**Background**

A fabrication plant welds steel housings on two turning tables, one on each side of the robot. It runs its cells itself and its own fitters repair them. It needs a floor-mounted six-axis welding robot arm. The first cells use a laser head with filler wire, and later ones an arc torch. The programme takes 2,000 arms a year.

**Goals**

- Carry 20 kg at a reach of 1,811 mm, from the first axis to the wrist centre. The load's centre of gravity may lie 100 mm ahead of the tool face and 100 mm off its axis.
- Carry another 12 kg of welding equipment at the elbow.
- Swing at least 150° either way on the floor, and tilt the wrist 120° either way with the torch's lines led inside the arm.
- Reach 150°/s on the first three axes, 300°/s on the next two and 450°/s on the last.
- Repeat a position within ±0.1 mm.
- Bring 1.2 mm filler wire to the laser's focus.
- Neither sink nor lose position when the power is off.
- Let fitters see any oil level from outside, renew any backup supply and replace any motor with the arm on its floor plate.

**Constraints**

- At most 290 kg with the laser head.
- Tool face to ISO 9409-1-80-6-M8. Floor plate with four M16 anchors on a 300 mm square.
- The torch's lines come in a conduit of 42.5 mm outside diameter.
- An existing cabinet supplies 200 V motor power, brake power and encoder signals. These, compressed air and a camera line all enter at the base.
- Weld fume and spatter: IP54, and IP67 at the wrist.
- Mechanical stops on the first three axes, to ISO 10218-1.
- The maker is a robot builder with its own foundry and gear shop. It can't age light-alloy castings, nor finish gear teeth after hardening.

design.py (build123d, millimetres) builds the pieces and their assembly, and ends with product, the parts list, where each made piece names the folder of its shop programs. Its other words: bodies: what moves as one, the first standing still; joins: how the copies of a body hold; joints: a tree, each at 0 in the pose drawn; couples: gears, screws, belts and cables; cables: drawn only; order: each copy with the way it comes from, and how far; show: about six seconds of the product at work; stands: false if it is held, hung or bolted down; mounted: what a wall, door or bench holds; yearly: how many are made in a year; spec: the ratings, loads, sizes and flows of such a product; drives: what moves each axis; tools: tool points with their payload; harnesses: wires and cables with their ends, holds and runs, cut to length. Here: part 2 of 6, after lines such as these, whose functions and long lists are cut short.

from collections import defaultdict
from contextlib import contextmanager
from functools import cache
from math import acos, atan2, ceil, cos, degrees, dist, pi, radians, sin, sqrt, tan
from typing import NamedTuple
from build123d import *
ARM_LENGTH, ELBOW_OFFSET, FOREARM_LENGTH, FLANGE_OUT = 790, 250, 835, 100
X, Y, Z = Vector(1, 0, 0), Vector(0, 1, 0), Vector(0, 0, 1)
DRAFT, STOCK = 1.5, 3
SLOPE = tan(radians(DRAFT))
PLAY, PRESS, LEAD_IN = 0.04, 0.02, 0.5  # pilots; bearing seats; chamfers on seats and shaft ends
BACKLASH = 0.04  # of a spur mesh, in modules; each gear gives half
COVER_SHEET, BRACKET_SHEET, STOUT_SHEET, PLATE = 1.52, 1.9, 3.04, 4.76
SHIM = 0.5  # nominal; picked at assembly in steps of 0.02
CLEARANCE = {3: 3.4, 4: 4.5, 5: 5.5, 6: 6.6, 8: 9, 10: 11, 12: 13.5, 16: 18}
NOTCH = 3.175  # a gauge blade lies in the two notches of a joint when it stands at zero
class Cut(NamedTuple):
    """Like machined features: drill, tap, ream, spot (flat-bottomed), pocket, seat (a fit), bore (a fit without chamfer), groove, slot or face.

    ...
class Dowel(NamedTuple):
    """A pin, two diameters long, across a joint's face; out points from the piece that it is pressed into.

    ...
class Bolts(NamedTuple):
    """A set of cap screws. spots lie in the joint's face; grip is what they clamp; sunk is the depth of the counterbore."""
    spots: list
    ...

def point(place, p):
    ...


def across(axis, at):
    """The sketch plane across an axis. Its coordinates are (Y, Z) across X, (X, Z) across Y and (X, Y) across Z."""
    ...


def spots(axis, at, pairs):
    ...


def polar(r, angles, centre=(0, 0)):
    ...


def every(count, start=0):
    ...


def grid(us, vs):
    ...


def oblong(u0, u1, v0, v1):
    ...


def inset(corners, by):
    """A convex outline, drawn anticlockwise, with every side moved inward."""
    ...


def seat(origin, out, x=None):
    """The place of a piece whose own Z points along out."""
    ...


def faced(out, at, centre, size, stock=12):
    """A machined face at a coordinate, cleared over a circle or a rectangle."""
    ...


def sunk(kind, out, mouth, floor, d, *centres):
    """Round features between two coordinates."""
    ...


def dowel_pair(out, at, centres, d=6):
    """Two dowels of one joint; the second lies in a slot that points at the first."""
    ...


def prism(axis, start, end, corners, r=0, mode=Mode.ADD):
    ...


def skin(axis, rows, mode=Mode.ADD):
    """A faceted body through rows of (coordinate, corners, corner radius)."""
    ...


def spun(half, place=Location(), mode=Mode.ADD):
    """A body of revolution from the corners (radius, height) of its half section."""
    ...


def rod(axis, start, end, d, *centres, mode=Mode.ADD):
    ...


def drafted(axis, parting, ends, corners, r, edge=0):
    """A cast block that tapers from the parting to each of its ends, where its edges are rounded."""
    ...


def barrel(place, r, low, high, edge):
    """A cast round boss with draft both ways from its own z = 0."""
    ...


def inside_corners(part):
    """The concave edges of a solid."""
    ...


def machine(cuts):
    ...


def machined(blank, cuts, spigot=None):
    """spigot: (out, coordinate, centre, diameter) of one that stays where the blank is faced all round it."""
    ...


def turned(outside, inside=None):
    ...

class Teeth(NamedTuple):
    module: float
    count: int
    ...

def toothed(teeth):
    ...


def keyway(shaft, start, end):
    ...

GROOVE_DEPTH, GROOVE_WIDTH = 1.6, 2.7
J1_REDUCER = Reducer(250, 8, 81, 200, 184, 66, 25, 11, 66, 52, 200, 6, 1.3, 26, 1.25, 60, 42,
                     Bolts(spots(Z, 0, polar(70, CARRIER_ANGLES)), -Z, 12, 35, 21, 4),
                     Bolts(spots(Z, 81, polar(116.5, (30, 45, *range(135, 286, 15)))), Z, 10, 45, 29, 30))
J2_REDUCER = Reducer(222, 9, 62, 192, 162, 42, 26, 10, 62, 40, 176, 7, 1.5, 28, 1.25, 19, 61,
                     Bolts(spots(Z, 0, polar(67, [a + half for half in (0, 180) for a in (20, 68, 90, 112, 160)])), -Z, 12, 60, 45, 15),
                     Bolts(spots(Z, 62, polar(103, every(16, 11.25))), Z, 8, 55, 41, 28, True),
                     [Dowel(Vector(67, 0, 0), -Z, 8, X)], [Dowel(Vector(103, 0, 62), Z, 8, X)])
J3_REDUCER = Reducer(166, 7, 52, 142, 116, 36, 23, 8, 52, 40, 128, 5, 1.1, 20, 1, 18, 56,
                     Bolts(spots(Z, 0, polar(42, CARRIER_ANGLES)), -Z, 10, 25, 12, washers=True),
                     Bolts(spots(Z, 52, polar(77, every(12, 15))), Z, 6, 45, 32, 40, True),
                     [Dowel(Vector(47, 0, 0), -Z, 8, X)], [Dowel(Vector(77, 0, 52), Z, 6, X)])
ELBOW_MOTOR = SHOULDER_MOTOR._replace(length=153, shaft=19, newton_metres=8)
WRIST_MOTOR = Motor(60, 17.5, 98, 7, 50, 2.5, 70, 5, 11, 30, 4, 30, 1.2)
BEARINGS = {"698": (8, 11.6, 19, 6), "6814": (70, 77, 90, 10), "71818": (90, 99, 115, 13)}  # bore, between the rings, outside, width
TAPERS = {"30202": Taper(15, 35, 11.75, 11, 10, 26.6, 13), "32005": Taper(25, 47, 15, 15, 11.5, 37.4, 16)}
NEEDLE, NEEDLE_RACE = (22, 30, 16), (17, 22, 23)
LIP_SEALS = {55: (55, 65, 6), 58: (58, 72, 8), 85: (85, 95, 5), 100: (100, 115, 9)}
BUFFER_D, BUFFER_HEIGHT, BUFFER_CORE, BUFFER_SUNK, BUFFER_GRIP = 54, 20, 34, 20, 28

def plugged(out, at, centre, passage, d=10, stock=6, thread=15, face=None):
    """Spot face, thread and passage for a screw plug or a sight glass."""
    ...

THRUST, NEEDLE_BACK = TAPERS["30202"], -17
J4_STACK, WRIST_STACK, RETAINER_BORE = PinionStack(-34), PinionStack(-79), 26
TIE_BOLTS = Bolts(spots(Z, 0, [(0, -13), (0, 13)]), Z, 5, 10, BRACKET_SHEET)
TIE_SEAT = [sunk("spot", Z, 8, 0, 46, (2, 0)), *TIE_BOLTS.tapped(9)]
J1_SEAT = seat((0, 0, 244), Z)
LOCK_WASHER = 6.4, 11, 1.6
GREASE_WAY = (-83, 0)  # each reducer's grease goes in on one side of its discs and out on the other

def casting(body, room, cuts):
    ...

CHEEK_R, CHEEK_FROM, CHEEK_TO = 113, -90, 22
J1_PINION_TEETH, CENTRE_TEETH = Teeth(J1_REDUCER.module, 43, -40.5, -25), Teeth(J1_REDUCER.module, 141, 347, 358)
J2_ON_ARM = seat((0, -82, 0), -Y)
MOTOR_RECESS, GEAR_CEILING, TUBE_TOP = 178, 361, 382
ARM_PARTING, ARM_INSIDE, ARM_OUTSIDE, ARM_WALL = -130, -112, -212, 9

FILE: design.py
LOWER_HUB_R, UPPER_HUB_R, UPPER_HUB_FACE = 127, 92, -100
ARM_ROWS = [(20, 122, -188), (85, 108, -198), (140, 96, ARM_OUTSIDE), (215, 80, ARM_OUTSIDE), (255, 77, ARM_OUTSIDE), (640, 77, ARM_OUTSIDE),
            (672, 77, -208), (695, 79, -186), (720, 82, -164), (750, 86, -150), (780, 88, -145)]  # height, half width, outer face
J3_SEAT = seat((0, -56, 0), -Y)
J3_ON_ARM = Pos(0, 0, ARM_LENGTH) * J3_SEAT
ARM_WINDOWS, ARM_CORE_HOLES = [oblong(-24, 24, 132, 270), oblong(-24, 24, 560, 700)], [(0, 300), (0, 435), (0, 570)]
ARM_COVER_FACE = ARM_OUTSIDE + 1.5
ARM_COVER_BOLTS = Bolts(spots(Y, ARM_COVER_FACE, grid((-40, 40), (238, 424, 610))), -Y, 5, 12, STOUT_SHEET)
ARM_TIE_BARS = [seat((0, ARM_COVER_FACE, z), -Y) for z in (160, 636)]
TIE_BAR_BOLTS = Bolts(spots(Z, 0, [(-36, 0), (36, 0)]), Z, 5, 10, BRACKET_SHEET)
ARM_EARTH_BOLT = Bolts(spots(Y, ARM_COVER_FACE + 0.5, [(-36, 184)]), -Y, 6, 12, LOCK_WASHER[2])  # on a bare spot face under the cover
BUFFER_FACE, BUFFERS = CHEEK_FROM - 3, [(-29, 206), (0, ARM_LENGTH - 138)]
BUFFER_BOLTS = Bolts(spots(Y, BUFFER_FACE - BUFFER_SUNK, BUFFERS), Y, 12, 50, BUFFER_GRIP)
ARM_THREADS = [sunk("tap", X, 77, 60, 10, (-185, 625))]  # for a hose clip
ARM_GREASE_PORTS = [plugged(-Y, -181, (0, -52), 24), plugged(-Y, -146, (0, ARM_LENGTH + 44), 26)]  # inlets of J2 and J3
ARM_CUTS = [
    faced(Y, -115, (0, 0), 276),
    sunk("pocket", -Z, 33, J2_REDUCER.case_to, J2_REDUCER.case_d + 2).at(J2_ON_ARM),
    sunk("seat", -Z, J2_REDUCER.case_to, J2_REDUCER.case_to + 22, J2_REDUCER.spigot_d).at(J2_ON_ARM),
    faced(Y, UPPER_HUB_FACE, (0, ARM_LENGTH), 200),
    sunk("pocket", -Z, 44, J3_REDUCER.case_to, J3_REDUCER.case_d + 2).at(J3_ON_ARM),
    sunk("seat", -Z, J3_REDUCER.case_to, J3_REDUCER.case_to + 22, J3_REDUCER.spigot_d).at(J3_ON_ARM),
    *[faced(Y, BUFFER_FACE, (0, z), (200, 76)) for _, z in BUFFERS], sunk("seat", Y, BUFFER_FACE, BUFFER_FACE - BUFFER_SUNK, BUFFER_CORE, *BUFFERS), *BUFFER_BOLTS.tapped(),
    sunk("slot", Y, -115, -117, (NOTCH, 14), (0, LOWER_HUB_R - 6)), sunk("slot", Y, UPPER_HUB_FACE, UPPER_HUB_FACE - 2, (14, NOTCH), (4 - UPPER_HUB_R, ARM_LENGTH)),
    faced(-Y, ARM_COVER_FACE, (0, 400), (300, 700)),
    *J2_REDUCER.case_bolts.at(J2_ON_ARM).through(), *J3_REDUCER.case_bolts.at(J3_ON_ARM).through(),
    *[dowel.at(place).sliding() for unit, place in ((J2_REDUCER, J2_ON_ARM), (J3_REDUCER, J3_ON_ARM)) for dowel in unit.case_dowels],
    *ARM_COVER_BOLTS.tapped(), *[cut for place in ARM_TIE_BARS for cut in TIE_BAR_BOLTS.at(place).tapped()],
    Cut("spot", ARM_EARTH_BOLT.heads(), -Y, 16.5, ARM_EARTH_BOLT.grip), *ARM_EARTH_BOLT.tapped(),
    *[cut for port in ARM_GREASE_PORTS for cut in port],
]


def arm_section(half, outside):
    near, far = half - SLOPE * (ARM_INSIDE - ARM_PARTING), half - 2 * SLOPE * (ARM_PARTING - outside)
    return [(far, outside), (half, ARM_PARTING), (near, ARM_INSIDE), (-near, ARM_INSIDE), (-half, ARM_PARTING), (-far, outside)]


@cache
def arm_body():
    with BuildPart() as body:
        skin(Z, [(z, arm_section(half, outside), 11) for z, half, outside in ARM_ROWS])
        add(barrel(seat((0, ARM_PARTING, 0), Y), LOWER_HUB_R, -65, 21, 7))
        add(barrel(seat((0, ARM_PARTING, ARM_LENGTH), Y), UPPER_HUB_R, -18, 34, 5))
        spun([(0, 0), (76, 0), (88, 30), (0, 30)], seat((0, -183, 0), -Y), Mode.SUBTRACT)
        skin(Y, [(-194, oblong(-19, 19, 70, 160), 8), (-214, oblong(-21, 21, 66, 164), 10)], Mode.SUBTRACT)  # the harness enters here
        for (x, z), r in zip(BUFFERS, (28, 26)):  # the lower boss has room for a second buffer
            add(drafted(Y, ARM_INSIDE - 4, [BUFFER_FACE + STOCK], oblong(x - r, r - x, z - r, z + r), r - 1, 3))
        add(drafted(Y, ARM_INSIDE - 4, [-98], oblong(40, 66, 658, 690), 5, 2))  # lug for a fixture
        fillet([e for e in inside_corners(body.part) if e.center().Z > 695 or e.center().Y < -180], 6)
        fillet(inside_corners(body.part), 2)
    return body.part


@cache
def arm_room():
    with BuildPart() as room:
        skin(Z, [(z, inset(arm_section(half, outside), ARM_WALL), 8) for z, half, outside in [(126, 92, -204), *ARM_ROWS[2:6], (668, 77, -207), (696, 74, -178)]])
        rod(Y, ARM_INSIDE - 38, ARM_INSIDE, 40, *BUFFERS, mode=Mode.SUBTRACT)
        for window in ARM_WINDOWS:
            prism(Y, ARM_OUTSIDE - 6, -160, window, 16)
        rod(Y, ARM_PARTING, ARM_INSIDE + 6, 36, *ARM_CORE_HOLES)
        case, spigot_r, floor = J2_REDUCER.case_d / 2 - STOCK, J2_REDUCER.spigot_d / 2 - STOCK, J2_REDUCER.case_to - STOCK
        spun([(0, 20), (case, 20), (case - 1, floor), (spigot_r, floor), (spigot_r - 1, floor + 22), (0, floor + 22)], J2_ON_ARM)
    return room.part


def make_lower_arm():
    return casting(arm_body(), arm_room(), ARM_CUTS + ARM_THREADS)


# ---------------------------------------------------------------- elbow
ELBOW_PARTING, CASE_BACK, CASE_FRONT, CASE_FLOOR, CASE_TOP = -40, 80, 192, 142, 356
J4 = (0, ELBOW_OFFSET)
CASE_OUTLINE = [(-100, 210), (ELBOW_PARTING, 135), (128, 139.5), (166, 194), (166, 266), (42, 350), (ELBOW_PARTING, 352.5), (-100, 290)]
ELBOW_WEB = [(-100, -42), (-42, -100), (42, -100), (100, -42), (154, 8), (186, 140), (186, 165), (84, 176), (30, 152), (14, 108), (-42, 104), (-100, 42)]
J3_MOTOR_SEAT = seat((0, -26, 0), Y, -Z)
HYPOID_X, HYPOID_OFFSET = 141, 35
MOTOR_PINION_TEETH, J4_WHEEL_TEETH = Teeth(1, 24, -30.5, -19), Teeth(1, 84, 7, 17)
J4_MOTOR_Y = HYPOID_OFFSET + (MOTOR_PINION_TEETH.count + J4_WHEEL_TEETH.count) / 2
GEAR_COVER_BOLTS = Bolts(spots(X, CASE_FRONT, [(-91, 213), (-91, 287), (-64, 315), (-34, 343), (36, 341), (78, 315), (118, 288), (157, 261), (157, 197), (124, 152), (70, 151), (0, 151), (-52, 164)]), X, 6, 16, 5, 10)
GEAR_COVER_DOWELS = [(-91, 250), (157, 229)]
CLAMP_RING_SEAT = seat((CASE_BACK, *J4), -X)
CLAMP_RING_BOLTS = Bolts(spots(Z, 0, polar(66, every(6))), Z, 5, 16, 5, 6)
PINION_HOUSING_BOLTS = Bolts(spots(Z, CASE_FLOOR, [(96, -12), (176, -12), (178, 85), (96, 105)]), -Z, 6, 20, 10, 5)
RACK_BOLTS = Bolts(spots(Z, CASE_TOP, grid((112, 152), (-24, 24))), Z, 8, 16, PLATE)
RACK_POST_AT, RACK_POST_FOOT = (130, 100), 303
SOCKET_PLATE_X = 82
SOCKET_PLATE_BOLTS = Bolts(spots(X, SOCKET_PLATE_X, [(142, 222), (142, 254)]), -X, 6, 12, BRACKET_SHEET)
ELBOW_TIE = seat((150, -27, 52), Y, Vector(1, 0, 0.3).normalized())
SPINDLE_TIE = seat((SOCKET_PLATE_X, 104, 190), -X, Z)
CASE_PAD, GLASS_AT = 168.5, (160, 240)
J4_GLASS, J4_PLUG = plugged(Y, 164, GLASS_AT, 20, 20), plugged(Y, 164, (122, 212), 20)
# With the forearm level, the bath is filled to the glass through the back of the case. With the forearm upright it drains there, and the side plug lets air in.
J4_FILLER = plugged(-X, SOCKET_PLATE_X, (74, 300), 22, stock=8)
J3_OUTLET = plugged(-X, -98, (-44, 0), 45.5)
# At J2 0 and J3 -80 the back of the elbow stands over the robot's centre of gravity, and it hangs from an M12 eye there, which comes out afterwards.
# The eye on the turret's tail takes the line that steadies it.
HOIST_COLLAR = 30  # DIN 580, M12
HOIST_EYE = plugged(-X, -98, (-44, 27), 24, 12, thread=24, face=HOIST_COLLAR + 2)[:2]
# The spindle's two angular-contact bearings stand back to back: their outer rings lie on these shoulders, and stay tight in the warm aluminium
REAR_SHOULDER, FRONT_SHOULDER, SHOULDER_BORE, SPINDLE_BEARING_SEAT = 97, 176, 108, 115 - 0.05
GUARD_THREADS = [sunk("tap", Z, 103, 83, 6, *grid((-28, 12), (-12, 8)))]  # equipment holes
CASE_POCKETS = [oblong(104, 130, 148, 186), oblong(140, 170, 148, 186)]
ELBOW_CUTS = [
    faced(X, CASE_FRONT, (30, 245), (420, 380)), *GEAR_COVER_BOLTS.tapped(), sunk("ream", X, CASE_FRONT, CASE_FRONT - 10, 6, *GEAR_COVER_DOWELS),
    faced(-X, CASE_BACK, J4, 152), sunk("seat", -X, CASE_BACK, REAR_SHOULDER, SPINDLE_BEARING_SEAT, J4), sunk("pocket", -X, REAR_SHOULDER, 104, SHOULDER_BORE, J4),
    *CLAMP_RING_BOLTS.at(CLAMP_RING_SEAT).tapped(), *J3_OUTLET, *HOIST_EYE, sunk("slot", -Y, -65, -61, (18, NOTCH), (-94, 0)),
    faced(-X, SOCKET_PLATE_X, (160, 240), (164, 300)), *SOCKET_PLATE_BOLTS.tapped(), *TIE_BOLTS.at(SPINDLE_TIE).tapped(), *J4_FILLER,
    faced(-Y, -62, (0, 0), 176), sunk("seat", Z, 6, 0, J3_REDUCER.carrier_d).at(J3_SEAT),
    sunk("pocket", Z, 2, 0, MOTOR_RECESS).at(J3_MOTOR_SEAT), sunk("pocket", Z, 0, -GROOVE_DEPTH, ELBOW_MOTOR.pilot + 2 * GROOVE_WIDTH).at(J3_MOTOR_SEAT),
    sunk("bore", Z, -GROOVE_DEPTH, -6, ELBOW_MOTOR.pilot).at(J3_MOTOR_SEAT), sunk("pocket", Z, -6, -18, 106.5).at(J3_MOTOR_SEAT), sunk("pocket", Z, -18, -31, 44).at(J3_MOTOR_SEAT),
    *J3_REDUCER.carrier_bolts.at(J3_SEAT).through(), *[dowel.at(J3_SEAT).sliding() for dowel in J3_REDUCER.carrier_dowels], *ELBOW_MOTOR.bolts(25).at(J3_MOTOR_SEAT).tapped(),
    *[cut.at(ELBOW_TIE) for cut in TIE_SEAT], *J4_GLASS, *J4_PLUG,
    faced(-Z, CASE_FLOOR, (155, 80), (250, 204)),
    sunk("seat", -Z, CASE_FLOOR, 168, 90, (HYPOID_X, HYPOID_OFFSET)), sunk("pocket", -Z, CASE_FLOOR, 168, 32, (HYPOID_X, J4_MOTOR_Y)), *PINION_HOUSING_BOLTS.tapped(),
    faced(Z, CASE_TOP, (135, 0), (200, 200)), *RACK_BOLTS.tapped(),
    sunk("pocket", Z, 325, RACK_POST_FOOT, 27, RACK_POST_AT), sunk("tap", Z, RACK_POST_FOOT, RACK_POST_FOOT - 15, 10, RACK_POST_AT),
]


@cache
def elbow_body():
    with BuildPart() as case:
        for x, corners in ((70, [(y + (ELBOW_PARTING - y) * 0.06, z + (200 - z) * 0.09) for y, z in CASE_OUTLINE]), (96, CASE_OUTLINE), (205, CASE_OUTLINE)):
            with BuildSketch(across(X, x)) as section:
                Polygon(*corners, align=None)
                fillet([v for v in section.vertices() if abs(v.X - ELBOW_PARTING) > 1], 12)
        loft(ruled=True)
        prism(Z, 100, 400, [(73, ELBOW_PARTING), (75, -110), (196.4, -110), (197.8, ELBOW_PARTING), (193.8, 170), (78.5, 170)], mode=Mode.INTERSECT)
    with BuildPart() as body:
        add(drafted(Y, ELBOW_PARTING, [-64, -24], ELBOW_WEB, 10))
        add(drafted(Y, -60, [BUFFER_FACE + 3], [(116, 9), (150, 12), (156, 60), (72, 150), (35, 148), (27, 116)], 6, 3))  # stop rib for the J3 buffer
        fillet(inside_corners(body.part), 2)
        add(case.part)
        add(drafted(Y, -30, [20], [(-98, -40), (-78, -40), (-78, 30), (-32, 78), (26, 78), (26, 102), (-41, 102), (-98, 41)], 4))  # guard round the J3 motor
        spun([(0, 2), (MOTOR_RECESS / 2 + 0.5, 2), (MOTOR_RECESS / 2 + 0.5 + 48 * SLOPE, 50), (0, 50)], J3_MOTOR_SEAT, Mode.SUBTRACT)
        for x in (112, 152):
            add(drafted(Y, ELBOW_PARTING, [38], oblong(x - 13, x + 13, 335, CASE_TOP + 4), 5))  # equipment pads
        add(drafted(Y, 150, [CASE_PAD], oblong(96, 111, 198, 262), 4, 1.5))  # pad beside the oil plug
        spun([(0, -5), (14, -5), (13.5, 0), (0, 0)], seat(spots(Y, CASE_PAD, [GLASS_AT])[0], Y))  # a second rest for milling, which the sight glass's spot face takes off
        for pocket in CASE_POCKETS:
            add(drafted(Y, 170, [140], pocket, 6, 3), mode=Mode.SUBTRACT)
    return body.part


@cache
def elbow_room():
    lip, wall = ([(y, max(z, 162)) for y, z in inset(CASE_OUTLINE, by)] for by in (17, 11))
    with BuildPart() as room:
        skin(X, [(102, lip, 8), (108, wall, 8), (164, wall, 8), (172, lip, 8), (208, lip, 8)])
        prism(X, 96, 170, oblong(-36, 36, 332, 360), mode=Mode.SUBTRACT)
        prism(X, 96, RACK_POST_AT[0] + 18, oblong(RACK_POST_AT[1] - 16, 150, 278, 340), mode=Mode.SUBTRACT)
        prism(X, 96, 178, oblong(132, 170, 150, 194), mode=Mode.SUBTRACT)
        rod(X, 66, 104, SHOULDER_BORE - 2 * STOCK, J4)
    return room.part


def make_elbow_housing():
    return casting(elbow_body(), elbow_room(), ELBOW_CUTS + GUARD_THREADS)


COVER_BOSS, COVER_NOSE = 171, 205
GEAR_COVER_CUTS = [
    faced(X, COVER_NOSE, J4, 170), *GEAR_COVER_BOLTS.through(), sunk("seat", X, COVER_NOSE, FRONT_SHOULDER, SPINDLE_BEARING_SEAT, J4),
    *[dowel.sliding(14) for dowel in dowel_pair(-X, CASE_FRONT + 10, GEAR_COVER_DOWELS)], sunk("slot", X, COVER_NOSE, COVER_NOSE - 3, (NOTCH, 22), (0, ELBOW_OFFSET + 75)),
    faced(-X, COVER_BOSS, J4, 150), sunk("pocket", -X, COVER_BOSS, FRONT_SHOULDER + 1, SHOULDER_BORE, J4),
]
GEAR_COVER_SPIGOT = (-X, CASE_FRONT, J4, 136)


@cache
def gear_cover_body():
    parting = CASE_FRONT - STOCK
    with BuildPart() as body:
        add(drafted(X, parting, [201], [(y - 5 * (z < 137), max(z, CASE_FLOOR)) for y, z in CASE_OUTLINE], 12, 2))
        spun([(0, COVER_BOSS - 2), (70, COVER_BOSS - 2), (71, parting), (86, parting + 1), (86, 200), (72, COVER_NOSE + 2), (0, COVER_NOSE + 2)], seat((0, *J4), X))
        spun([(0, 160), (51, 160), (49, parting), (51, 215), (0, 215)], seat((0, *J4), X), Mode.SUBTRACT)
    return body.part


def make_gear_cover():
    return machined(gear_cover_body(), GEAR_COVER_CUTS, GEAR_COVER_SPIGOT)


SKIRT_FROM, BOX_FRONT, BOX_SIDE = 92, 194, 135
J4_MOTOR_SEAT = seat((HYPOID_X, J4_MOTOR_Y, 130), -Z)
J4_PINION_SEAT = seat((HYPOID_X, HYPOID_OFFSET, 143), Z)  # under the hub of its wheel
PINION_CAP, PINION_CAP_R, PINION_CAP_OUTLINE = 10, 6, oblong(-22.5, 22.5, -22.5, 22.5)
PINION_CAP_SEAT, PINION_CAP_BOLTS = J4_PINION_SEAT * seat((0, 0, J4_STACK.mouth), -Z), Bolts(spots(Z, 0, inset(PINION_CAP_OUTLINE, PINION_CAP_R)), Z, 4, 20, PINION_CAP)
BOX_BOLTS = [Bolts(spots(Y, BOX_SIDE, [(112, 101), (172, 101)]), Y, 5, 10, COVER_SHEET), Bolts(spots(X, BOX_FRONT, [(55, 101), (110, 101)]), X, 5, 10, COVER_SHEET)]
PINION_HOUSING_SPIGOT = (Z, CASE_FLOOR, (HYPOID_X, HYPOID_OFFSET), 90 - PLAY)
PINION_HOUSING_CUTS = [
    faced(Z, CASE_FLOOR + 4, (HYPOID_X, HYPOID_OFFSET), 110),
    faced(-Z, J4_STACK.mouth, (0, 0), 66).at(J4_PINION_SEAT), *PINION_CAP_BOLTS.at(PINION_CAP_SEAT).tapped(),
    *J4_STACK.cuts(J4_PINION_SEAT), sunk("spot", -Z, -1, 4, 27).at(J4_PINION_SEAT),
    faced(-Z, 130, (HYPOID_X - 2, J4_MOTOR_Y + 1.5), (88, 64), 3), WRIST_MOTOR.seat().at(J4_MOTOR_SEAT), sunk("pocket", Z, -3, -17, 30).at(J4_MOTOR_SEAT),
    Cut("tap", WRIST_MOTOR.bolts(16).spots, Z, 5, 10.5).at(J4_MOTOR_SEAT),  # blind where oil stands above them
    *PINION_HOUSING_BOLTS.through(),
    faced(Y, BOX_SIDE, (140, 70), (240, 84)), faced(X, BOX_FRONT, (70, 70), (280, 84)), *BOX_BOLTS[0].tapped(11), *BOX_BOLTS[1].tapped(11),
]


@cache
def pinion_housing_body():
    parting = CASE_FLOOR + 2
    with BuildPart() as body:
        add(drafted(Z, parting, [131], oblong(86, 194, -21, 134), 8))
        add(drafted(Z, parting, [SKIRT_FROM], [(184, 30), (198, 30), (198, 128), (187, 139), (85, 139), (85, 124), (184, 124)], 4))
        add(drafted(Z, 132, [128], oblong(HYPOID_X - 32, HYPOID_X + 32, J4_MOTOR_Y - 30, J4_MOTOR_Y + 32), 6))
        add(J4_PINION_SEAT * drafted(Z, -10, [J4_STACK.mouth - 2], inset(PINION_CAP_OUTLINE, -0.9), 7))
        spun([(0, -9), (47, -9), (47, 1), (46.5, 5), (0, 5)], J4_PINION_SEAT)
        spun([(0, J4_STACK.mouth - 2), (12.5, J4_STACK.mouth - 2), (11, -12), (0, -12)], J4_PINION_SEAT, Mode.SUBTRACT)
    return body.part


def make_pinion_housing():
    return machined(pinion_housing_body(), PINION_HOUSING_CUTS, PINION_HOUSING_SPIGOT)


PINION_CAP_CUTS = [sunk("spot", -Z, 0, 7, RETAINER_BORE), Cut("drill", PINION_CAP_BOLTS.spots, -Z, CLEARANCE[4], PINION_CAP + 0.5)]


def make_pinion_cap():
    """The retainer of the J4 pinion's cups; it also closes the oil bath."""
    with BuildPart() as cap:
        prism(Z, 0, PINION_CAP, PINION_CAP_OUTLINE, PINION_CAP_R)
        machine(PINION_CAP_CUTS)
    return cap.part


# ---------------------------------------------------------------- forearm
ROOT_X, WRIST_JOINT, MOUTH_X, FOREARM_SIDE, FOREARM_WALL, PARTITION = 207, 622, 603, -142, 8, -31
FOREARM_ROWS = [(200, 66, 26, 28, 68, -68, 38), (255, 66, 27, 26, 70, -74, 38), (340, 64, 28, 22, 75, -144, 20), (630, 58, 31, 10, 77, -144, 12)]
# x; the tunnel's side, its half height and its shoulder; half height; the motor side and its chamfer
SPINDLE_SEAT = seat((0, 0, 0), X)
SPINDLE_BOLTS = Bolts(spots(Z, ROOT_X + 3, polar(36.5, every(8, 22.5))), -Z, 8, 170, 147)
WRIST_BOLTS = Bolts(spots(X, WRIST_JOINT, [*grid((-115, -93, -71), (-69, 69)), (-37.5, -42), (-37.5, 42)]), X, 6, 45, 26, washers=True)
WRIST_DOWELS = [(-53, -69), (-53, 69)]
MOTOR_OPENING = oblong(-136, -44, -63, 63)
SIDE_WINDOW, BELLY_WINDOW, BELLY = oblong(368, 556, -37, 37), oblong(424, 536, -108, -66), -78
SIDE_COVER_BOLTS = Bolts(spots(Y, FOREARM_SIDE, grid((362, 462, 562), (-45, 45))), -Y, 5, 10, BRACKET_SHEET)
BELLY_COVER_BOLTS = Bolts(spots(Z, BELLY, grid((414, 546), (-110, -64))), -Z, 5, 10, BRACKET_SHEET)
FOREARM_TIE = seat((404, -39, 0), -Y, -X)
CONDUIT_GUIDE_X, CONDUIT_GUIDE_WIDTH = 500, 18
CONDUIT_GUIDE_BOLTS = Bolts(spots(Y, PARTITION, grid([CONDUIT_GUIDE_X], (-23, 23))), -Y, 5, 16, 8, 6)
FOREARM_PLUG = plugged(-Z, -75, (580, -87), 14)  # drains the dry motor room, and so tells of a leaking motor seal
FOREARM_THREADS = [sunk("tap", Y, 62, 50, 5, *grid((505, 545, 585), (-20, 20)))]  # equipment holes
FOREARM_CUTS = [
    faced(X, WRIST_JOINT, (-60, 0), (340, 300)), *WRIST_BOLTS.tapped(), sunk("ream", X, WRIST_JOINT, WRIST_JOINT - 10, 6, *WRIST_DOWELS),
    faced(-X, ROOT_X, (0, 0), (280, 280)), sunk("seat", -X, ROOT_X, ROOT_X + 3, 90 + PLAY), sunk("pocket", -X, ROOT_X + 3, 244, 56), *SPINDLE_BOLTS.at(SPINDLE_SEAT).tapped(),
    faced(-Y, FOREARM_SIDE, (480, 0), (460, 260)), *SIDE_COVER_BOLTS.tapped(10), *[cut.at(FOREARM_TIE) for cut in TIE_SEAT], *CONDUIT_GUIDE_BOLTS.through(),
    faced(-Z, BELLY, (480, -87), (320, 260)), *BELLY_COVER_BOLTS.tapped(14), *FOREARM_PLUG,
    sunk("tap", Z, 77, 62, 6, *grid((480, 505, 530, 555), (-100, -70))),  # equipment holes
    sunk("slot", Z, 70, 66, (16, NOTCH), (ROOT_X + 4, 0)),
]


def forearm_section(side, side_half, shoulder, half, motor_side, bevel):
    upper = [(side, side_half), (shoulder, half), (motor_side + bevel, half), (motor_side, half - bevel)]
    return [(side + SLOPE * side_half, 0), *upper, (motor_side - SLOPE * (half - bevel), 0), *[(y, -z) for y, z in upper[::-1]]]


@cache
def forearm_body():
    def mouth(back):
        return [(MOUTH_X - back, 80), (MOUTH_X - back, 12), (WRIST_JOINT - 2 - back, PARTITION + 1 - back), (650, PARTITION + 1 - back), (650, 80)]

    with BuildPart() as body:
        skin(X, [(x, forearm_section(*row), 7) for x, *row in FOREARM_ROWS])
        prism(Y, -160, 80, [(ROOT_X - 4, 0), (ROOT_X - 2, -80), (WRIST_JOINT + 2, -80), (WRIST_JOINT + 4, 0), (WRIST_JOINT + 2, 80), (ROOT_X - 2, 80)], mode=Mode.INTERSECT)
        skin(Z, [(-80, mouth(2), 0), (0, mouth(0), 0), (80, mouth(2), 0)], Mode.SUBTRACT)
        skin(Z, [(BELLY + 4, inset(BELLY_WINDOW, -19), 12), (BELLY - 2, inset(BELLY_WINDOW, -16), 10)])
        fillet([e for e in inside_corners(body.part) if e.center().Z < -70], 4)
    return body.part


def tunnel_section(row):
    inner = inset(forearm_section(*row), FOREARM_WALL - 1)
    return [*inner[:3], (PARTITION, inner[2][1]), (PARTITION, -inner[2][1]), *inner[-2:]]


@cache
def forearm_room():
    (_, *root), (knee_x, *knee), (bulge_x, *bulge), (end_x, *end) = FOREARM_ROWS
    motors = oblong(-134, -39, -67, 67)
    with BuildPart() as room:
        skin(X, [(x, inset(forearm_section(*row), wall), 6) for x, row, wall in ((242, root, 12), (knee_x + 4, knee, FOREARM_WALL + 1), (bulge_x + 4, bulge, FOREARM_WALL + 3))])
        skin(X, [(bulge_x - 6, tunnel_section(bulge), 6), (end_x + 4, tunnel_section(end), 6)])
        skin(X, [(bulge_x + 2, oblong(-132, -41.5, -64, 64), 18), (bulge_x + 10, motors, 18), (590, motors, 18), (600, MOTOR_OPENING, 5), (end_x + 4, MOTOR_OPENING, 5)])
        prism(Y, FOREARM_SIDE - 10, -120, SIDE_WINDOW, 12)
        prism(Z, BELLY - 8, -50, BELLY_WINDOW, 10)
        rod(X, 196, 244, 50)
    return room.part


def make_forearm():
    return casting(forearm_body(), forearm_room(), FOREARM_CUTS + FOREARM_THREADS)


WRIST_PARTING, WRIST_INSIDE, WRIST_OUTSIDE, WRIST_R, RING_ROOM = -105, -63, -133, 66, 98
J5 = (FOREARM_LENGTH, 0)
J5_SEAT = seat((FOREARM_LENGTH, 0, 0), Y)
WRIST_PINIONS = {"J5": (-103, 22), "J6": (-107, -22)}
WHEEL_TEETH, DRIVE_WHEEL_TEETH, DRIVE_PINION_TEETH = Teeth(1, 40, 5, 14), Teeth(1, 31, 629, 637), Teeth(1, 21, 654, 663)
MOTOR_Z = 31
MOTOR_Y = WRIST_PINIONS["J6"][0] + sqrt(((MOTOR_PINION_TEETH.count + WHEEL_TEETH.count) / 2) ** 2 - (MOTOR_Z + WRIST_PINIONS["J6"][1]) ** 2)
WRIST_MOTORS = {"J5": (MOTOR_Y, MOTOR_Z), "J6": (MOTOR_Y, -MOTOR_Z)}
MOTOR_PLATE, GEAR_FLOOR, PINION_SHOULDER, PINION_SPAN = 14, 664, 768, 100


def bearing_angle(start, end):
    return degrees(atan2(end[1] - start[1], end[0] - start[0]))


def between(first, first_distance, second, second_distance):
    """The centre of a gear that meshes with two others."""
    apart = dist(first, second)
    turn = degrees(acos((first_distance ** 2 + apart ** 2 - second_distance ** 2) / (2 * first_distance * apart)))
    return polar(first_distance, [bearing_angle(first, second) + turn], first)[0]


DRIVE_SHAFT_AT = between(WRIST_MOTORS["J5"], (MOTOR_PINION_TEETH.count + DRIVE_WHEEL_TEETH.count) / 2, WRIST_PINIONS["J5"], (DRIVE_PINION_TEETH.count + WHEEL_TEETH.count) / 2)
DRIVE_SEAT = 19 + PRESS / 2  # both bearings of the drive shaft slide in their seats, and a wave washer lies behind the front one
WRIST_MOTOR_SEATS = {axis: seat((WRIST_JOINT - MOTOR_PLATE, *at), -X, Y) for axis, at in WRIST_MOTORS.items()}
MOTOR_CORNERS = [p for place in WRIST_MOTOR_SEATS.values() for p in WRIST_MOTOR.bolts(16).at(place).spots]
SHORT_MOTOR_BOLTS = Bolts([p for p in MOTOR_CORNERS if p.Y < MOTOR_Y], -X, 5, 16, WRIST_MOTOR.flange)
LONG_MOTOR_BOLTS = Bolts([p + X * MOTOR_PLATE for p in MOTOR_CORNERS if p.Y > MOTOR_Y], -X, 5, 30, WRIST_MOTOR.flange + MOTOR_PLATE)
MOTOR_PLATE_BOLTS = Bolts(spots(X, WRIST_JOINT, grid([-127], (-45, 1, 45))), -X, 5, 25, MOTOR_PLATE)
MOTOR_PLATE_DOWELS = [(-120, -55), (-120, 55)]
ROLLER_BEARING, ROLLER_WIDTH = (55, 85, 120), 18  # crossed-roller ring: bore, between the rings, outside
ROLLER_BOLTS = Bolts(spots(Z, 0, polar(54, every(12, 15))), Z, 4, 20, 12, 6)
ROLLER_CIRCLE = polar(33, every(6, 15))
J5_BEARING_SEAT = J5_SEAT * Pos(0, 0, WRIST_INSIDE - ROLLER_WIDTH)
WRIST_COVER_SEAT = seat((FOREARM_LENGTH, WRIST_OUTSIDE, 0), -Y)
WRIST_COVER_BOLTS = Bolts(spots(Z, 0, polar(57, every(8))), Z, 5, 12, 4, 7)
WRIST_FLANGE_FACE = WRIST_JOINT + WRIST_BOLTS.grip
WRIST_PINION_SEATS = {joint: seat((PINION_SHOULDER, *at), X) for joint, at in WRIST_PINIONS.items()}
RETAINER, RETAINER_X, RETAINER_Y, RETAINER_END = 7.7, PINION_SHOULDER + WRIST_STACK.mouth, -105, 45
RETAINER_SEAT, RETAINER_BOLTS = seat((RETAINER_X - RETAINER, 0, 0), X), Bolts(spots(X, RETAINER_X, grid([RETAINER_Y], (-RETAINER_END, 0, RETAINER_END))), -X, 5, 20, RETAINER)
# Spur room, cored room, ring room and mitre room are one oil bath, joined by two ways and by the open roller bearings.
REAR_OIL_WAY, FRONT_OIL_WAY = (-117, 1), (-94, -1)
WRIST_DRAIN = plugged(-Y, FOREARM_SIDE + 2, (635, -22), 14, thread=19)

WRIST_HOUSING_CUTS = [
    faced(-X, WRIST_JOINT, (-86, 0), (260, 300)),
    sunk("pocket", -X, WRIST_JOINT, GEAR_FLOOR, 45, *WRIST_PINIONS.values()), sunk("pocket", -X, WRIST_JOINT, GEAR_FLOOR, 37, DRIVE_SHAFT_AT),
    sunk("pocket", -X, WRIST_JOINT, 648, 31, *WRIST_MOTORS.values()),
    sunk("pocket", -X, WRIST_JOINT, 648, 20.5, *grid([RETAINER_Y], (-RETAINER_END, RETAINER_END)), (DRIVE_SHAFT_AT[0], -MOTOR_Z / 2)), sunk("pocket", -X, GEAR_FLOOR, RETAINER_X, 38, *WRIST_PINIONS.values()),
    sunk("slot", -X, WRIST_JOINT, RETAINER_X, (18, 2 * RETAINER_END + 16), (RETAINER_Y, 0)), *RETAINER_BOLTS.tapped(),
    *WRIST_STACK.cuts(*WRIST_PINION_SEATS.values()), sunk("spot", -X, PINION_SHOULDER - 1, 802, 24, *WRIST_PINIONS.values()),
    sunk("drill", -X, WRIST_JOINT, 711, 9.5, REAR_OIL_WAY), *WRIST_DRAIN,
    sunk("seat", -X, GEAR_FLOOR, GEAR_FLOOR + 7, DRIVE_SEAT, DRIVE_SHAFT_AT),
    Cut("drill", WRIST_BOLTS.spots, -X, CLEARANCE[6], WRIST_BOLTS.grip + 5), *[dowel.sliding(7) for dowel in dowel_pair(X, WRIST_JOINT, WRIST_DOWELS)],
    *LONG_MOTOR_BOLTS.tapped(), *MOTOR_PLATE_BOLTS.tapped(), sunk("ream", -X, WRIST_JOINT, WRIST_JOINT + 10, 6, *MOTOR_PLATE_DOWELS),
    faced(Y, WRIST_INSIDE, J5, 150), sunk("seat", Y, WRIST_INSIDE, WRIST_INSIDE - ROLLER_WIDTH, ROLLER_BEARING[2], J5), *ROLLER_BOLTS.at(J5_BEARING_SEAT).tapped(),
    sunk("slot", Y, WRIST_INSIDE, WRIST_INSIDE - 3.5, (14, NOTCH), (FOREARM_LENGTH - 70, 0)),
    faced(-Y, WRIST_OUTSIDE, J5, 138), sunk("seat", -Y, WRIST_OUTSIDE, WRIST_INSIDE - ROLLER_WIDTH + 1, RING_ROOM, J5), *WRIST_COVER_BOLTS.at(WRIST_COVER_SEAT).tapped(),
]
WRIST_NECK = (-46, 61.5)  # the flange is back-faced for its screw heads beyond this Y and this Z


@cache
def wrist_housing_body():
    with BuildPart() as flange:
        upper = [(PARTITION, 75), (WRIST_PARTING, 77.5), (-131, 76.5), (FOREARM_SIDE, 65)]
        prism(X, 610, 660, [*upper, *[(y, -z) for y, z in upper[::-1]]], 4)
        prism(Z, -80, 80, [(617.5, WRIST_PARTING), (618.7, -150), (650.8, -150), (652, WRIST_PARTING), (650, -25), (619.5, -25)], mode=Mode.INTERSECT)
    with BuildPart() as neck:
        add(drafted(Y, WRIST_PARTING, [-139, -44], [(630, -60), (700, -56), (770, -53), (815, -60), (815, 60), (770, 53), (700, 56), (630, 60)], 10, 6))
        prism(Z, -70, 70, [(620, -49), (662, -49), (712, WRIST_INSIDE - 1.5), (830, WRIST_INSIDE - 1.5), (830, -30), (620, -30)], mode=Mode.SUBTRACT)
        skin(Y, [(-77, oblong(686, 756, -34, 34), 12), (-40, oblong(676, 766, -44, 44), 18)], Mode.SUBTRACT)
    with BuildPart() as body:
        add([flange.part, neck.part, barrel(seat((FOREARM_LENGTH, WRIST_PARTING, 0), Y), WRIST_R, -32, 45, 3)])
    return body.part


@cache
def wrist_housing_room():
    with BuildPart() as room:
        prism(X, 709, 748, oblong(-129, -86, -43, 43), 12)
        rod(X, 740, 800, 12, FRONT_OIL_WAY)
        rod(X, 610, GEAR_FLOOR - STOCK, 38, *WRIST_PINIONS.values())
        rod(X, 650, 810, 17, *WRIST_PINIONS.values())
        rod(Y, -145, -56, RING_ROOM - 2 * STOCK, J5)
    return room.part


def make_wrist_housing():
    y, z = WRIST_NECK
    with BuildPart() as housing:
        add(casting(wrist_housing_body(), wrist_housing_room(), WRIST_HOUSING_CUTS))
        prism(X, WRIST_FLANGE_FACE, WRIST_FLANGE_FACE + 6, [(-150, -90), (-20, -90), (-20, 90), (-150, 90), (-150, z), (y, z), (y, -z), (-150, -z)], mode=Mode.SUBTRACT)
    return housing.part


WRIST_GLASS, WRIST_PLUG = plugged(Z, 9, (0, 26), 14, 20), plugged(Z, 9, (22, -22), 14)
WRIST_COVER_SPIGOT = (-Z, 0, (0, 0), RING_ROOM - 3 * PLAY)
WRIST_COVER_CUTS = [faced(-Z, -2.5, (0, 0), 120), *WRIST_COVER_BOLTS.through(), *WRIST_GLASS, *WRIST_PLUG]


@cache
def wrist_cover_body():
    with BuildPart() as body:
        spun([(0, -4.5), (51, -4.5), (52, -2), (WRIST_R - 1, -2), (WRIST_R - 1.5, 6), (WRIST_R - 6, 10.5), (0, 10.5)])
    return body.part


def make_wrist_cover():
    return machined(wrist_cover_body(), WRIST_COVER_CUTS, WRIST_COVER_SPIGOT)


# ---------------------------------------------------------------- tilting wrist body
BODY_SIDE, BODY_FRONT, BODY_R, MITRE_ROOM, J6_BEARING_X = -56, 70, 64, 98, 65
J6_BEARING_SEAT = seat((J6_BEARING_X, 0, 0), X)
CHEEK_BOLTS = Bolts(spots(Y, BODY_SIDE, polar(55.5, (80, 105, 140, 220, 255, 280))), Y, 5, 20, 13.5, 14.5, True)
CHEEK_DOWEL = Dowel(spots(Y, BODY_SIDE, polar(55.5, [122.5]))[0], -Y, 6)
BODY_ROLLER_BOLTS = ROLLER_BOLTS.at(J6_BEARING_SEAT)
MITRE_PLUG = plugged(-Z, -52, (44, -28), 20, stock=12)
WRIST_BODY_CUTS = [
    faced(-Y, BODY_SIDE, (0, 0), (280, 260)), sunk("seat", -Y, BODY_SIDE, -35, MITRE_ROOM),
    faced(X, BODY_FRONT, (0, 0), (260, 260)), sunk("seat", X, BODY_FRONT, J6_BEARING_X, ROLLER_BEARING[2]), sunk("pocket", X, J6_BEARING_X, 35, MITRE_ROOM),
    sunk("seat", X, 35, 29, 65), sunk("pocket", X, 29, 14, 56), *BODY_ROLLER_BOLTS.tapped(), *CHEEK_BOLTS.through(), CHEEK_DOWEL.tight(), *MITRE_PLUG,
    sunk("slot", -Y, BODY_SIDE, BODY_SIDE + 6, (8, NOTCH), (-BODY_R - 1, 0)), sunk("slot", X, BODY_FRONT, BODY_FRONT - 6, (NOTCH, 8), (0, BODY_R + 2)),
]


@cache
def wrist_body_body():
    with BuildPart() as body:
        spun([(0, -66), (BODY_R - 1, -66), (BODY_R - 1, -42), (BODY_R - 16, -26), (0, -26)], seat((0, 0, 0), Y))
        prism(X, 0, 80, [(-66, -60), (-43, -60), (-26, -46), (-26, 46), (-43, 60), (-66, 60)])
        prism(X, -80, 80, [(-29, 0), (-31, 70), (-20, 70), (-20, -70), (-31, -70)], mode=Mode.SUBTRACT)
        spun([(0, 16), (35, 17), (38, 24), (BODY_R - 12, 25), (BODY_R, 34), (BODY_R, 80), (0, 80)], seat((0, 0, 0), X))
        prism(Y, -80, 80, [(BODY_FRONT + 4, 0), (BODY_FRONT + 2, 70), (-70, 70), (-70, -70), (BODY_FRONT + 2, -70)], mode=Mode.INTERSECT)
        prism(X, -80, 80, [(BODY_SIDE - 4, 0), (BODY_SIDE - 2, -70), (70, -70), (70, 70), (BODY_SIDE - 2, 70)], mode=Mode.INTERSECT)
        fillet([e for e in inside_corners(body.part) if e.center().Y > -40], 3)
    return body.part


@cache
def wrist_body_room():
    with BuildPart() as room:
        spun([(0, 10), (25, 10), (25, 38), (46, 38), (46, 80), (0, 80)], seat((0, 0, 0), X))
        rod(Y, -66, -38, 90)
    return room.part


def make_wrist_body():
    return casting(wrist_body_body(), wrist_body_room(), WRIST_BODY_CUTS)


# ---------------------------------------------------------------- shafts and gears
# A turned piece is (outside, inside); each is [z0, (diameter, z1), (diameter, z2) ...].
def turned_piece(shape, cuts=(), teeth=(), keyed=None):
    with BuildPart() as piece:
        turned(*shape)
        for toothing in teeth:
            toothed(toothing)
        if keyed:
            keyway(*keyed)
        if cuts:
            machine(cuts)
    return piece.part


CABLE_TUBE = [238, (92, 244), (J1_REDUCER.bore - 0.2, 254), (58, TUBE_TOP + 2)], [238, (52, TUBE_TOP + 2)]
CABLE_TUBE_BOLTS = Bolts(spots(Z, 0, polar(40.5, every(4, 45))), -Z, 5, 16, 6)
CABLE_TUBE_CUTS = CABLE_TUBE_BOLTS.at(J1_SEAT).through()
J1_CARRIER_CUTS = [*CABLE_TUBE_BOLTS.tapped(), sunk("spot", -Z, 0, GROOVE_WIDTH, J1_REDUCER.bore + 2 * GROOVE_DEPTH), sunk("seat", Z, 66, 56, 90), sunk("spot", Z, 56, 55, 83),
                   sunk("spot", -Z, 0, GROOVE_DEPTH, 12.5, GREASE_WAY), sunk("spot", -Z, 0, J1_REDUCER.flange, 6, GREASE_WAY)]


def make_cable_tube():
    return turned_piece(CABLE_TUBE, CABLE_TUBE_CUTS)


SUN_TEETH = Teeth(J1_REDUCER.module, J1_REDUCER.sun, 310, 323)
CENTRE_JOURNAL, DRIVE_JOURNAL, SPINDLE_JOURNAL = 70 + PRESS / 2, 8 + PRESS / 4, 90 + PRESS / 2
CENTRE_GEAR = [300, (CENTRE_JOURNAL, SUN_TEETH.start), (SUN_TEETH.tip, SUN_TEETH.end), (70, CENTRE_TEETH.start), (CENTRE_TEETH.tip, CENTRE_TEETH.end), (76, GEAR_CEILING), (CENTRE_JOURNAL, GEAR_CEILING + 10)], [300, (62, GEAR_CEILING + 10)]


def make_centre_gear():
    return turned_piece(CENTRE_GEAR, teeth=[SUN_TEETH, CENTRE_TEETH])


J1_PINION = [J1_PINION_TEETH.start, (J1_PINION_TEETH.tip, J1_PINION_TEETH.end), (42, -10)], [J1_PINION_TEETH.start, (24, -10)]
J1_PINION_KEY = (24, J1_PINION_TEETH.start, -10)


def make_j1_pinion():
    return turned_piece(J1_PINION, teeth=[J1_PINION_TEETH], keyed=J1_PINION_KEY)


# These two pinions stand far out from their motors, between two opposite crank gears, so their meshes have more backlash; the pinion gives all that is added.
INPUT_BACKLASH = 0.1  # in modules
INPUT_THINNED = INPUT_BACKLASH - BACKLASH / 2
J2_PINION_TEETH, J3_PINION_TEETH = Teeth(J2_REDUCER.module, J2_REDUCER.sun, -134, -123, INPUT_THINNED), Teeth(J3_REDUCER.module, J3_REDUCER.sun, -94, -83, INPUT_THINNED)
J2_PINION = [-134, (J2_PINION_TEETH.tip, -123), (18, -49), (39, -10)], [-134, (7, -43), (24, -10)]
J3_PINION = [-94, (J3_PINION_TEETH.tip, -83), (14, -48), (33, -10)], [-94, (7, -43), (19, -10)]
J2_PINION_KEY, J3_PINION_KEY = (24, -38, -10), (19, -38, -10)
J2_RELIEF, J3_RELIEF = (sunk("groove", Z, -38, -43, d) for d in (31.5, 25.5))  # the blind keyways run out into these


def make_j2_pinion():
    return turned_piece(J2_PINION, [J2_RELIEF], teeth=[J2_PINION_TEETH], keyed=J2_PINION_KEY)


def make_j3_pinion():
    return turned_piece(J3_PINION, [J3_RELIEF], teeth=[J3_PINION_TEETH], keyed=J3_PINION_KEY)


MOTOR_PINION = [MOTOR_PINION_TEETH.start, (MOTOR_PINION_TEETH.tip, MOTOR_PINION_TEETH.end), (20, -10)], [MOTOR_PINION_TEETH.start, (11, -10)]
MOTOR_PINION_KEY = (11, MOTOR_PINION_TEETH.start, -10)


def make_motor_pinion():
    return turned_piece(MOTOR_PINION, teeth=[MOTOR_PINION_TEETH], keyed=MOTOR_PINION_KEY)


J4_WHEEL = [0, (25, J4_WHEEL_TEETH.start), (J4_WHEEL_TEETH.tip, J4_WHEEL_TEETH.end)], [0, (NEEDLE_RACE[0], J4_WHEEL_TEETH.end)]
J4_WHEEL_KEY = (NEEDLE_RACE[0], 0, J4_WHEEL_TEETH.end)


def make_j4_wheel():
    return turned_piece(J4_WHEEL, teeth=[J4_WHEEL_TEETH], keyed=J4_WHEEL_KEY)


WHEEL_HUB = 42  # one way round the wheel meets the J6 motor, the other way the J5 drive shaft
WRIST_WHEEL = [0, (21, WHEEL_TEETH.start), (WHEEL_TEETH.tip, WHEEL_TEETH.end), (21, WHEEL_HUB)], [0, (12, WHEEL_HUB)]
WRIST_WHEEL_KEY = (12, 0, WHEEL_HUB)


def make_wrist_wheel():
    return turned_piece(WRIST_WHEEL, teeth=[WHEEL_TEETH], keyed=WRIST_WHEEL_KEY)


DRIVE_SHAFT = [WRIST_JOINT - 6, (DRIVE_JOURNAL, WRIST_JOINT), (11, DRIVE_WHEEL_TEETH.start), (DRIVE_WHEEL_TEETH.tip, DRIVE_WHEEL_TEETH.end), (16, DRIVE_PINION_TEETH.start),
               (DRIVE_PINION_TEETH.tip, DRIVE_PINION_TEETH.end), (11, GEAR_FLOOR), (DRIVE_JOURNAL, GEAR_FLOOR + 6)], None


def make_j5_drive_shaft():
    return turned_piece(DRIVE_SHAFT, teeth=[DRIVE_WHEEL_TEETH, DRIVE_PINION_TEETH])


COLLAR = WRIST_STACK.middle - THRUST.cone + PINION_SPAN
WRIST_SPACER = [0, (20, COLLAR)], [0, (15.5, COLLAR)]
CUP_GAP = THRUST.width - THRUST.cup
CUP_SPACER = [-CUP_GAP, (THRUST.outside - 0.1, CUP_GAP)], [-CUP_GAP, (31.4, CUP_GAP)]


def make_wrist_spacer():
    return turned_piece(WRIST_SPACER)


def make_cup_spacer():
    return turned_piece(CUP_SPACER)


def make_wrist_retainer(thickness=RETAINER):
    """One plate clamps the cups of both wrist pinions."""
    with BuildPart() as retainer:
        rod(Z, 0, thickness, THRUST.outside + 1.5, *WRIST_PINIONS.values())
        prism(Z, 0, thickness, oblong(RETAINER_Y - 7, RETAINER_Y + 7, -RETAINER_END, RETAINER_END))
        rod(Z, 0, thickness, 14, *grid([RETAINER_Y], (-RETAINER_END, RETAINER_END)))
        rod(Z, 0, thickness, RETAINER_BORE, *WRIST_PINIONS.values(), mode=Mode.SUBTRACT)
        rod(Z, 0, thickness, CLEARANCE[5] + 0.4, *[(p.Y, p.Z) for p in RETAINER_BOLTS.spots], mode=Mode.SUBTRACT)
    return retainer.part


RING_BACK = 112
# A cap is screwed home on each end of the spindle, and its skirt draws a bearing's inner ring in through a shim; the lip seals run on the caps.
# Together the shims are picked 0.04 thicker than the gaps, which preloads the pair; their difference sets the backlash of the ring gear.
CAP_FLOOR, CAP_LENGTH, CAP_TRACK = 10, 20.5, LIP_SEALS[100][0]
SPINDLE_ENDS = REAR_SHOULDER - BEARINGS["71818"][-1] - SHIM - CAP_LENGTH, FRONT_SHOULDER + BEARINGS["71818"][-1] + SHIM + CAP_LENGTH
SPINDLE_FROM, SPINDLE_TO = SPINDLE_ENDS[0] + CAP_FLOOR, SPINDLE_ENDS[1] - CAP_FLOOR
SPINDLE = [SPINDLE_FROM, (SPINDLE_JOURNAL, 101), (97, 104), (124, RING_BACK), (100 - 2 * PLAY, 122), (94, 170), (SPINDLE_JOURNAL, SPINDLE_TO)], [SPINDLE_FROM, (56, SPINDLE_TO)]
SPINDLE_CAP = [0, (90, 3.5), (CAP_TRACK, CAP_LENGTH, 94.5)], [0, (56, CAP_FLOOR), (90 + PLAY, CAP_LENGTH)]
CAP_SEATS = Pos(0, 0, SPINDLE_ENDS[0]), Pos(0, 0, SPINDLE_ENDS[1]) * Rot(180, 0, 0)
CAP_BOLTS, CAP_O_RING = Bolts(spots(Z, CAP_FLOOR, polar(36.5, every(4, 45))), -Z, 5, 12, 4.5, 5.5), CAP_FLOOR + 5
SPINDLE_GROOVES = [(90 - 2 * GROOVE_DEPTH, z, z + 2.65) for z in (point(place, Z * CAP_O_RING).Z - 1.3 for place in CAP_SEATS)]
J4_RING_BOLTS = Bolts(spots(Z, RING_BACK, polar(56, every(8))), Z, 5, 16, 8)
BELL_SEAT, BELL_BOLTS = seat((SPINDLE_ENDS[0], 0, 0), -X), Bolts(spots(Z, 0, polar(36.5, every(2))), Z, 4, 10, 2)
SPINDLE_CUTS = [Cut("tap", [p - Z * 8 for p in J4_RING_BOLTS.spots], -Z, 5, 10), *[cut for place in CAP_SEATS for cut in CAP_BOLTS.at(place).tapped()],
                *[sunk("drill", -Z, CAP_FLOOR, 75, CLEARANCE[8], *[(p.X, p.Y) for p in SPINDLE_BOLTS.spots]).at(place) for place in CAP_SEATS]]
SPINDLE_CAP_CUTS = [*CAP_BOLTS.through(), sunk("drill", -Z, 0, CAP_FLOOR + 0.5, CLEARANCE[8], *[(p.X, p.Y) for p in SPINDLE_BOLTS.spots]), *BELL_BOLTS._replace(out=-Z).tapped(CAP_FLOOR)]


def make_j4_spindle():
    with BuildPart() as spindle:
        add(turned_piece(SPINDLE, SPINDLE_CUTS))
        for d, start, end in SPINDLE_GROOVES:
            spun(oblong(d / 2, 50, start, end), mode=Mode.SUBTRACT)
    return spindle.part


def make_spindle_cap():
    return turned_piece(SPINDLE_CAP, SPINDLE_CAP_CUTS)


BELL_BRIM, BELL_WALL, BELL_DEPTH = 10, 2, -20
BELL_BORE = [(25.2, BELL_DEPTH), (25.7, 5), (26.5, 8.5), (28.5, 11), (31, BELL_BRIM + BELL_WALL)]


def bell_mouth_room():
    top = BELL_BRIM + BELL_WALL
    with BuildPart() as room:
        spun([(0, BELL_DEPTH), *BELL_BORE, (0, top)])
        for p in BELL_BOLTS.spots:
            spun([(0, 0), (2.2, 0), (2.3, BELL_BOLTS.grip), (3.8, BELL_BOLTS.grip), (4, top), (0, top)], Pos(p))
    return room.part


def make_bell_mouth():
    """It leads the harness into the J4 spindle and covers the heads of the forearm's screws."""
    top = BELL_BRIM + BELL_WALL
    with BuildPart() as bell:
        spun([(0, BELL_DEPTH), (27.4, BELL_DEPTH), (27.9, 5), (28.5, 7.5), (31, BELL_BRIM), (45, BELL_BRIM), (44.5, top), (0, top)])
        for p in BELL_BOLTS.spots:
            spun([(0, 0), (5.6, 0), (5.8, BELL_BRIM), (0, BELL_BRIM)], Pos(p))
        add(bell_mouth_room(), mode=Mode.SUBTRACT)
    return bell.part


CLAMP_SPIGOT = CASE_BACK + BEARINGS["71818"][-1] - REAR_SHOULDER
CLAMP_RING = [CLAMP_SPIGOT, (115 - 3 * PLAY, 0), (148, 11)], [CLAMP_SPIGOT, (109, 2), (LIP_SEALS[100][1], 11)]


def make_clamp_ring():
    return turned_piece(CLAMP_RING, CLAMP_RING_BOLTS.through())


# The J6 cross shaft stands in two taper rollers, back to back on the shoulders of the J5 hub; the spacer between their cones is ground to the preload.
CROSS, HUB_SHOULDERS, HUB_NOSE, HUB_SPIGOT = TAPERS["32005"], (-89, -71), -102, 6
CROSS_BACKS = HUB_SHOULDERS[0] - CROSS.width, HUB_SHOULDERS[1] + CROSS.width
J6_SPACER = [HUB_SHOULDERS[0], (30, HUB_SHOULDERS[1])], [HUB_SHOULDERS[0], (CROSS.bore + 0.2, HUB_SHOULDERS[1])]
J5_HUB = ([HUB_NOSE, (54, -87), (55 - PLAY, WRIST_INSIDE), (80, WRIST_INSIDE + 1), (124, BODY_SIDE), (MITRE_ROOM - PLAY, BODY_SIDE + HUB_SPIGOT)],
          [HUB_NOSE, (CROSS.outside - PRESS, HUB_SHOULDERS[0]), (41, HUB_SHOULDERS[1]), (CROSS.outside - PRESS, BODY_SIDE), (90, BODY_SIDE + HUB_SPIGOT)])
# An O-ring on the hub's spigot seals the mitre room, whose front has no screws
HUB_O_RING = BODY_SIDE + 3
HUB_GROOVE = (MITRE_ROOM - 2 * GROOVE_DEPTH, HUB_O_RING - 1.35, HUB_O_RING + 1.3)
HUB_BOLTS = Bolts(spots(Z, WRIST_INSIDE - ROLLER_WIDTH - SHIM, ROLLER_CIRCLE), Z, 5, 30, 22.5, 3)
J5_HUB_CUTS = [HUB_BOLTS.through()[0], Cut("drill", HUB_BOLTS.heads(), Z, CLEARANCE[5], 5),
               *[cut.at(seat((0, 0, 0), Y).inverse()) for cut in (*CHEEK_BOLTS.tapped(), CHEEK_DOWEL.sliding())]]


def make_j6_spacer():
    return turned_piece(J6_SPACER)


def make_j5_hub():
    d, start, end = HUB_GROOVE
    with BuildPart() as hub:
        add(turned_piece(J5_HUB, J5_HUB_CUTS))
        spun(oblong(d / 2, MITRE_ROOM / 2, start, end), mode=Mode.SUBTRACT)
    return hub.part


def make_ring_shim(thickness=SHIM):
    """It sets the backlash of the J5 hypoid ring, and of the mitre ring."""
    with BuildPart() as shim:
        spun(oblong(27.8, 40, 0, thickness))
        rod(Z, 0, thickness, 6, *ROLLER_CIRCLE, mode=Mode.SUBTRACT)
    return shim.part


J6_RING_BACK, J6_SHAFT_END, J6_HUB_FACE = -128.5, -120.5, CROSS_BACKS[0] - SHIM
# ISO 14, 6 x 21 x 25, flanks H9/d10. The hub slides on wet with retaining compound, which fills the play, so that J6 gains no backlash.
SPLINE_COUNT, SPLINE_ROOT, SPLINE_WIDTH, SPLINE_PLAY = 6, 21, 5, 0.07
J6_HUB = [J6_RING_BACK, (55 - PLAY, -123), (75, -119), (50, -108), (35, J6_HUB_FACE)], [J6_RING_BACK, (32, J6_SHAFT_END), (SPLINE_ROOT, J6_HUB_FACE)]
J6_RING_BOLTS = Bolts(spots(Z, -123, ROLLER_CIRCLE), Z, 5, 10, 4)


def splines(tip, width):
    tooth = [Vector(r, side * width / 2) for r, side in ((SPLINE_ROOT / 2 - 1, -1), (tip, -1), (tip, 1), (SPLINE_ROOT / 2 - 1, 1))]
    return [tuple(corner.rotate(Axis.Z, angle))[:2] for angle in every(SPLINE_COUNT) for corner in tooth]


HUB_SPLINES = splines(CROSS.bore / 2, SPLINE_WIDTH)
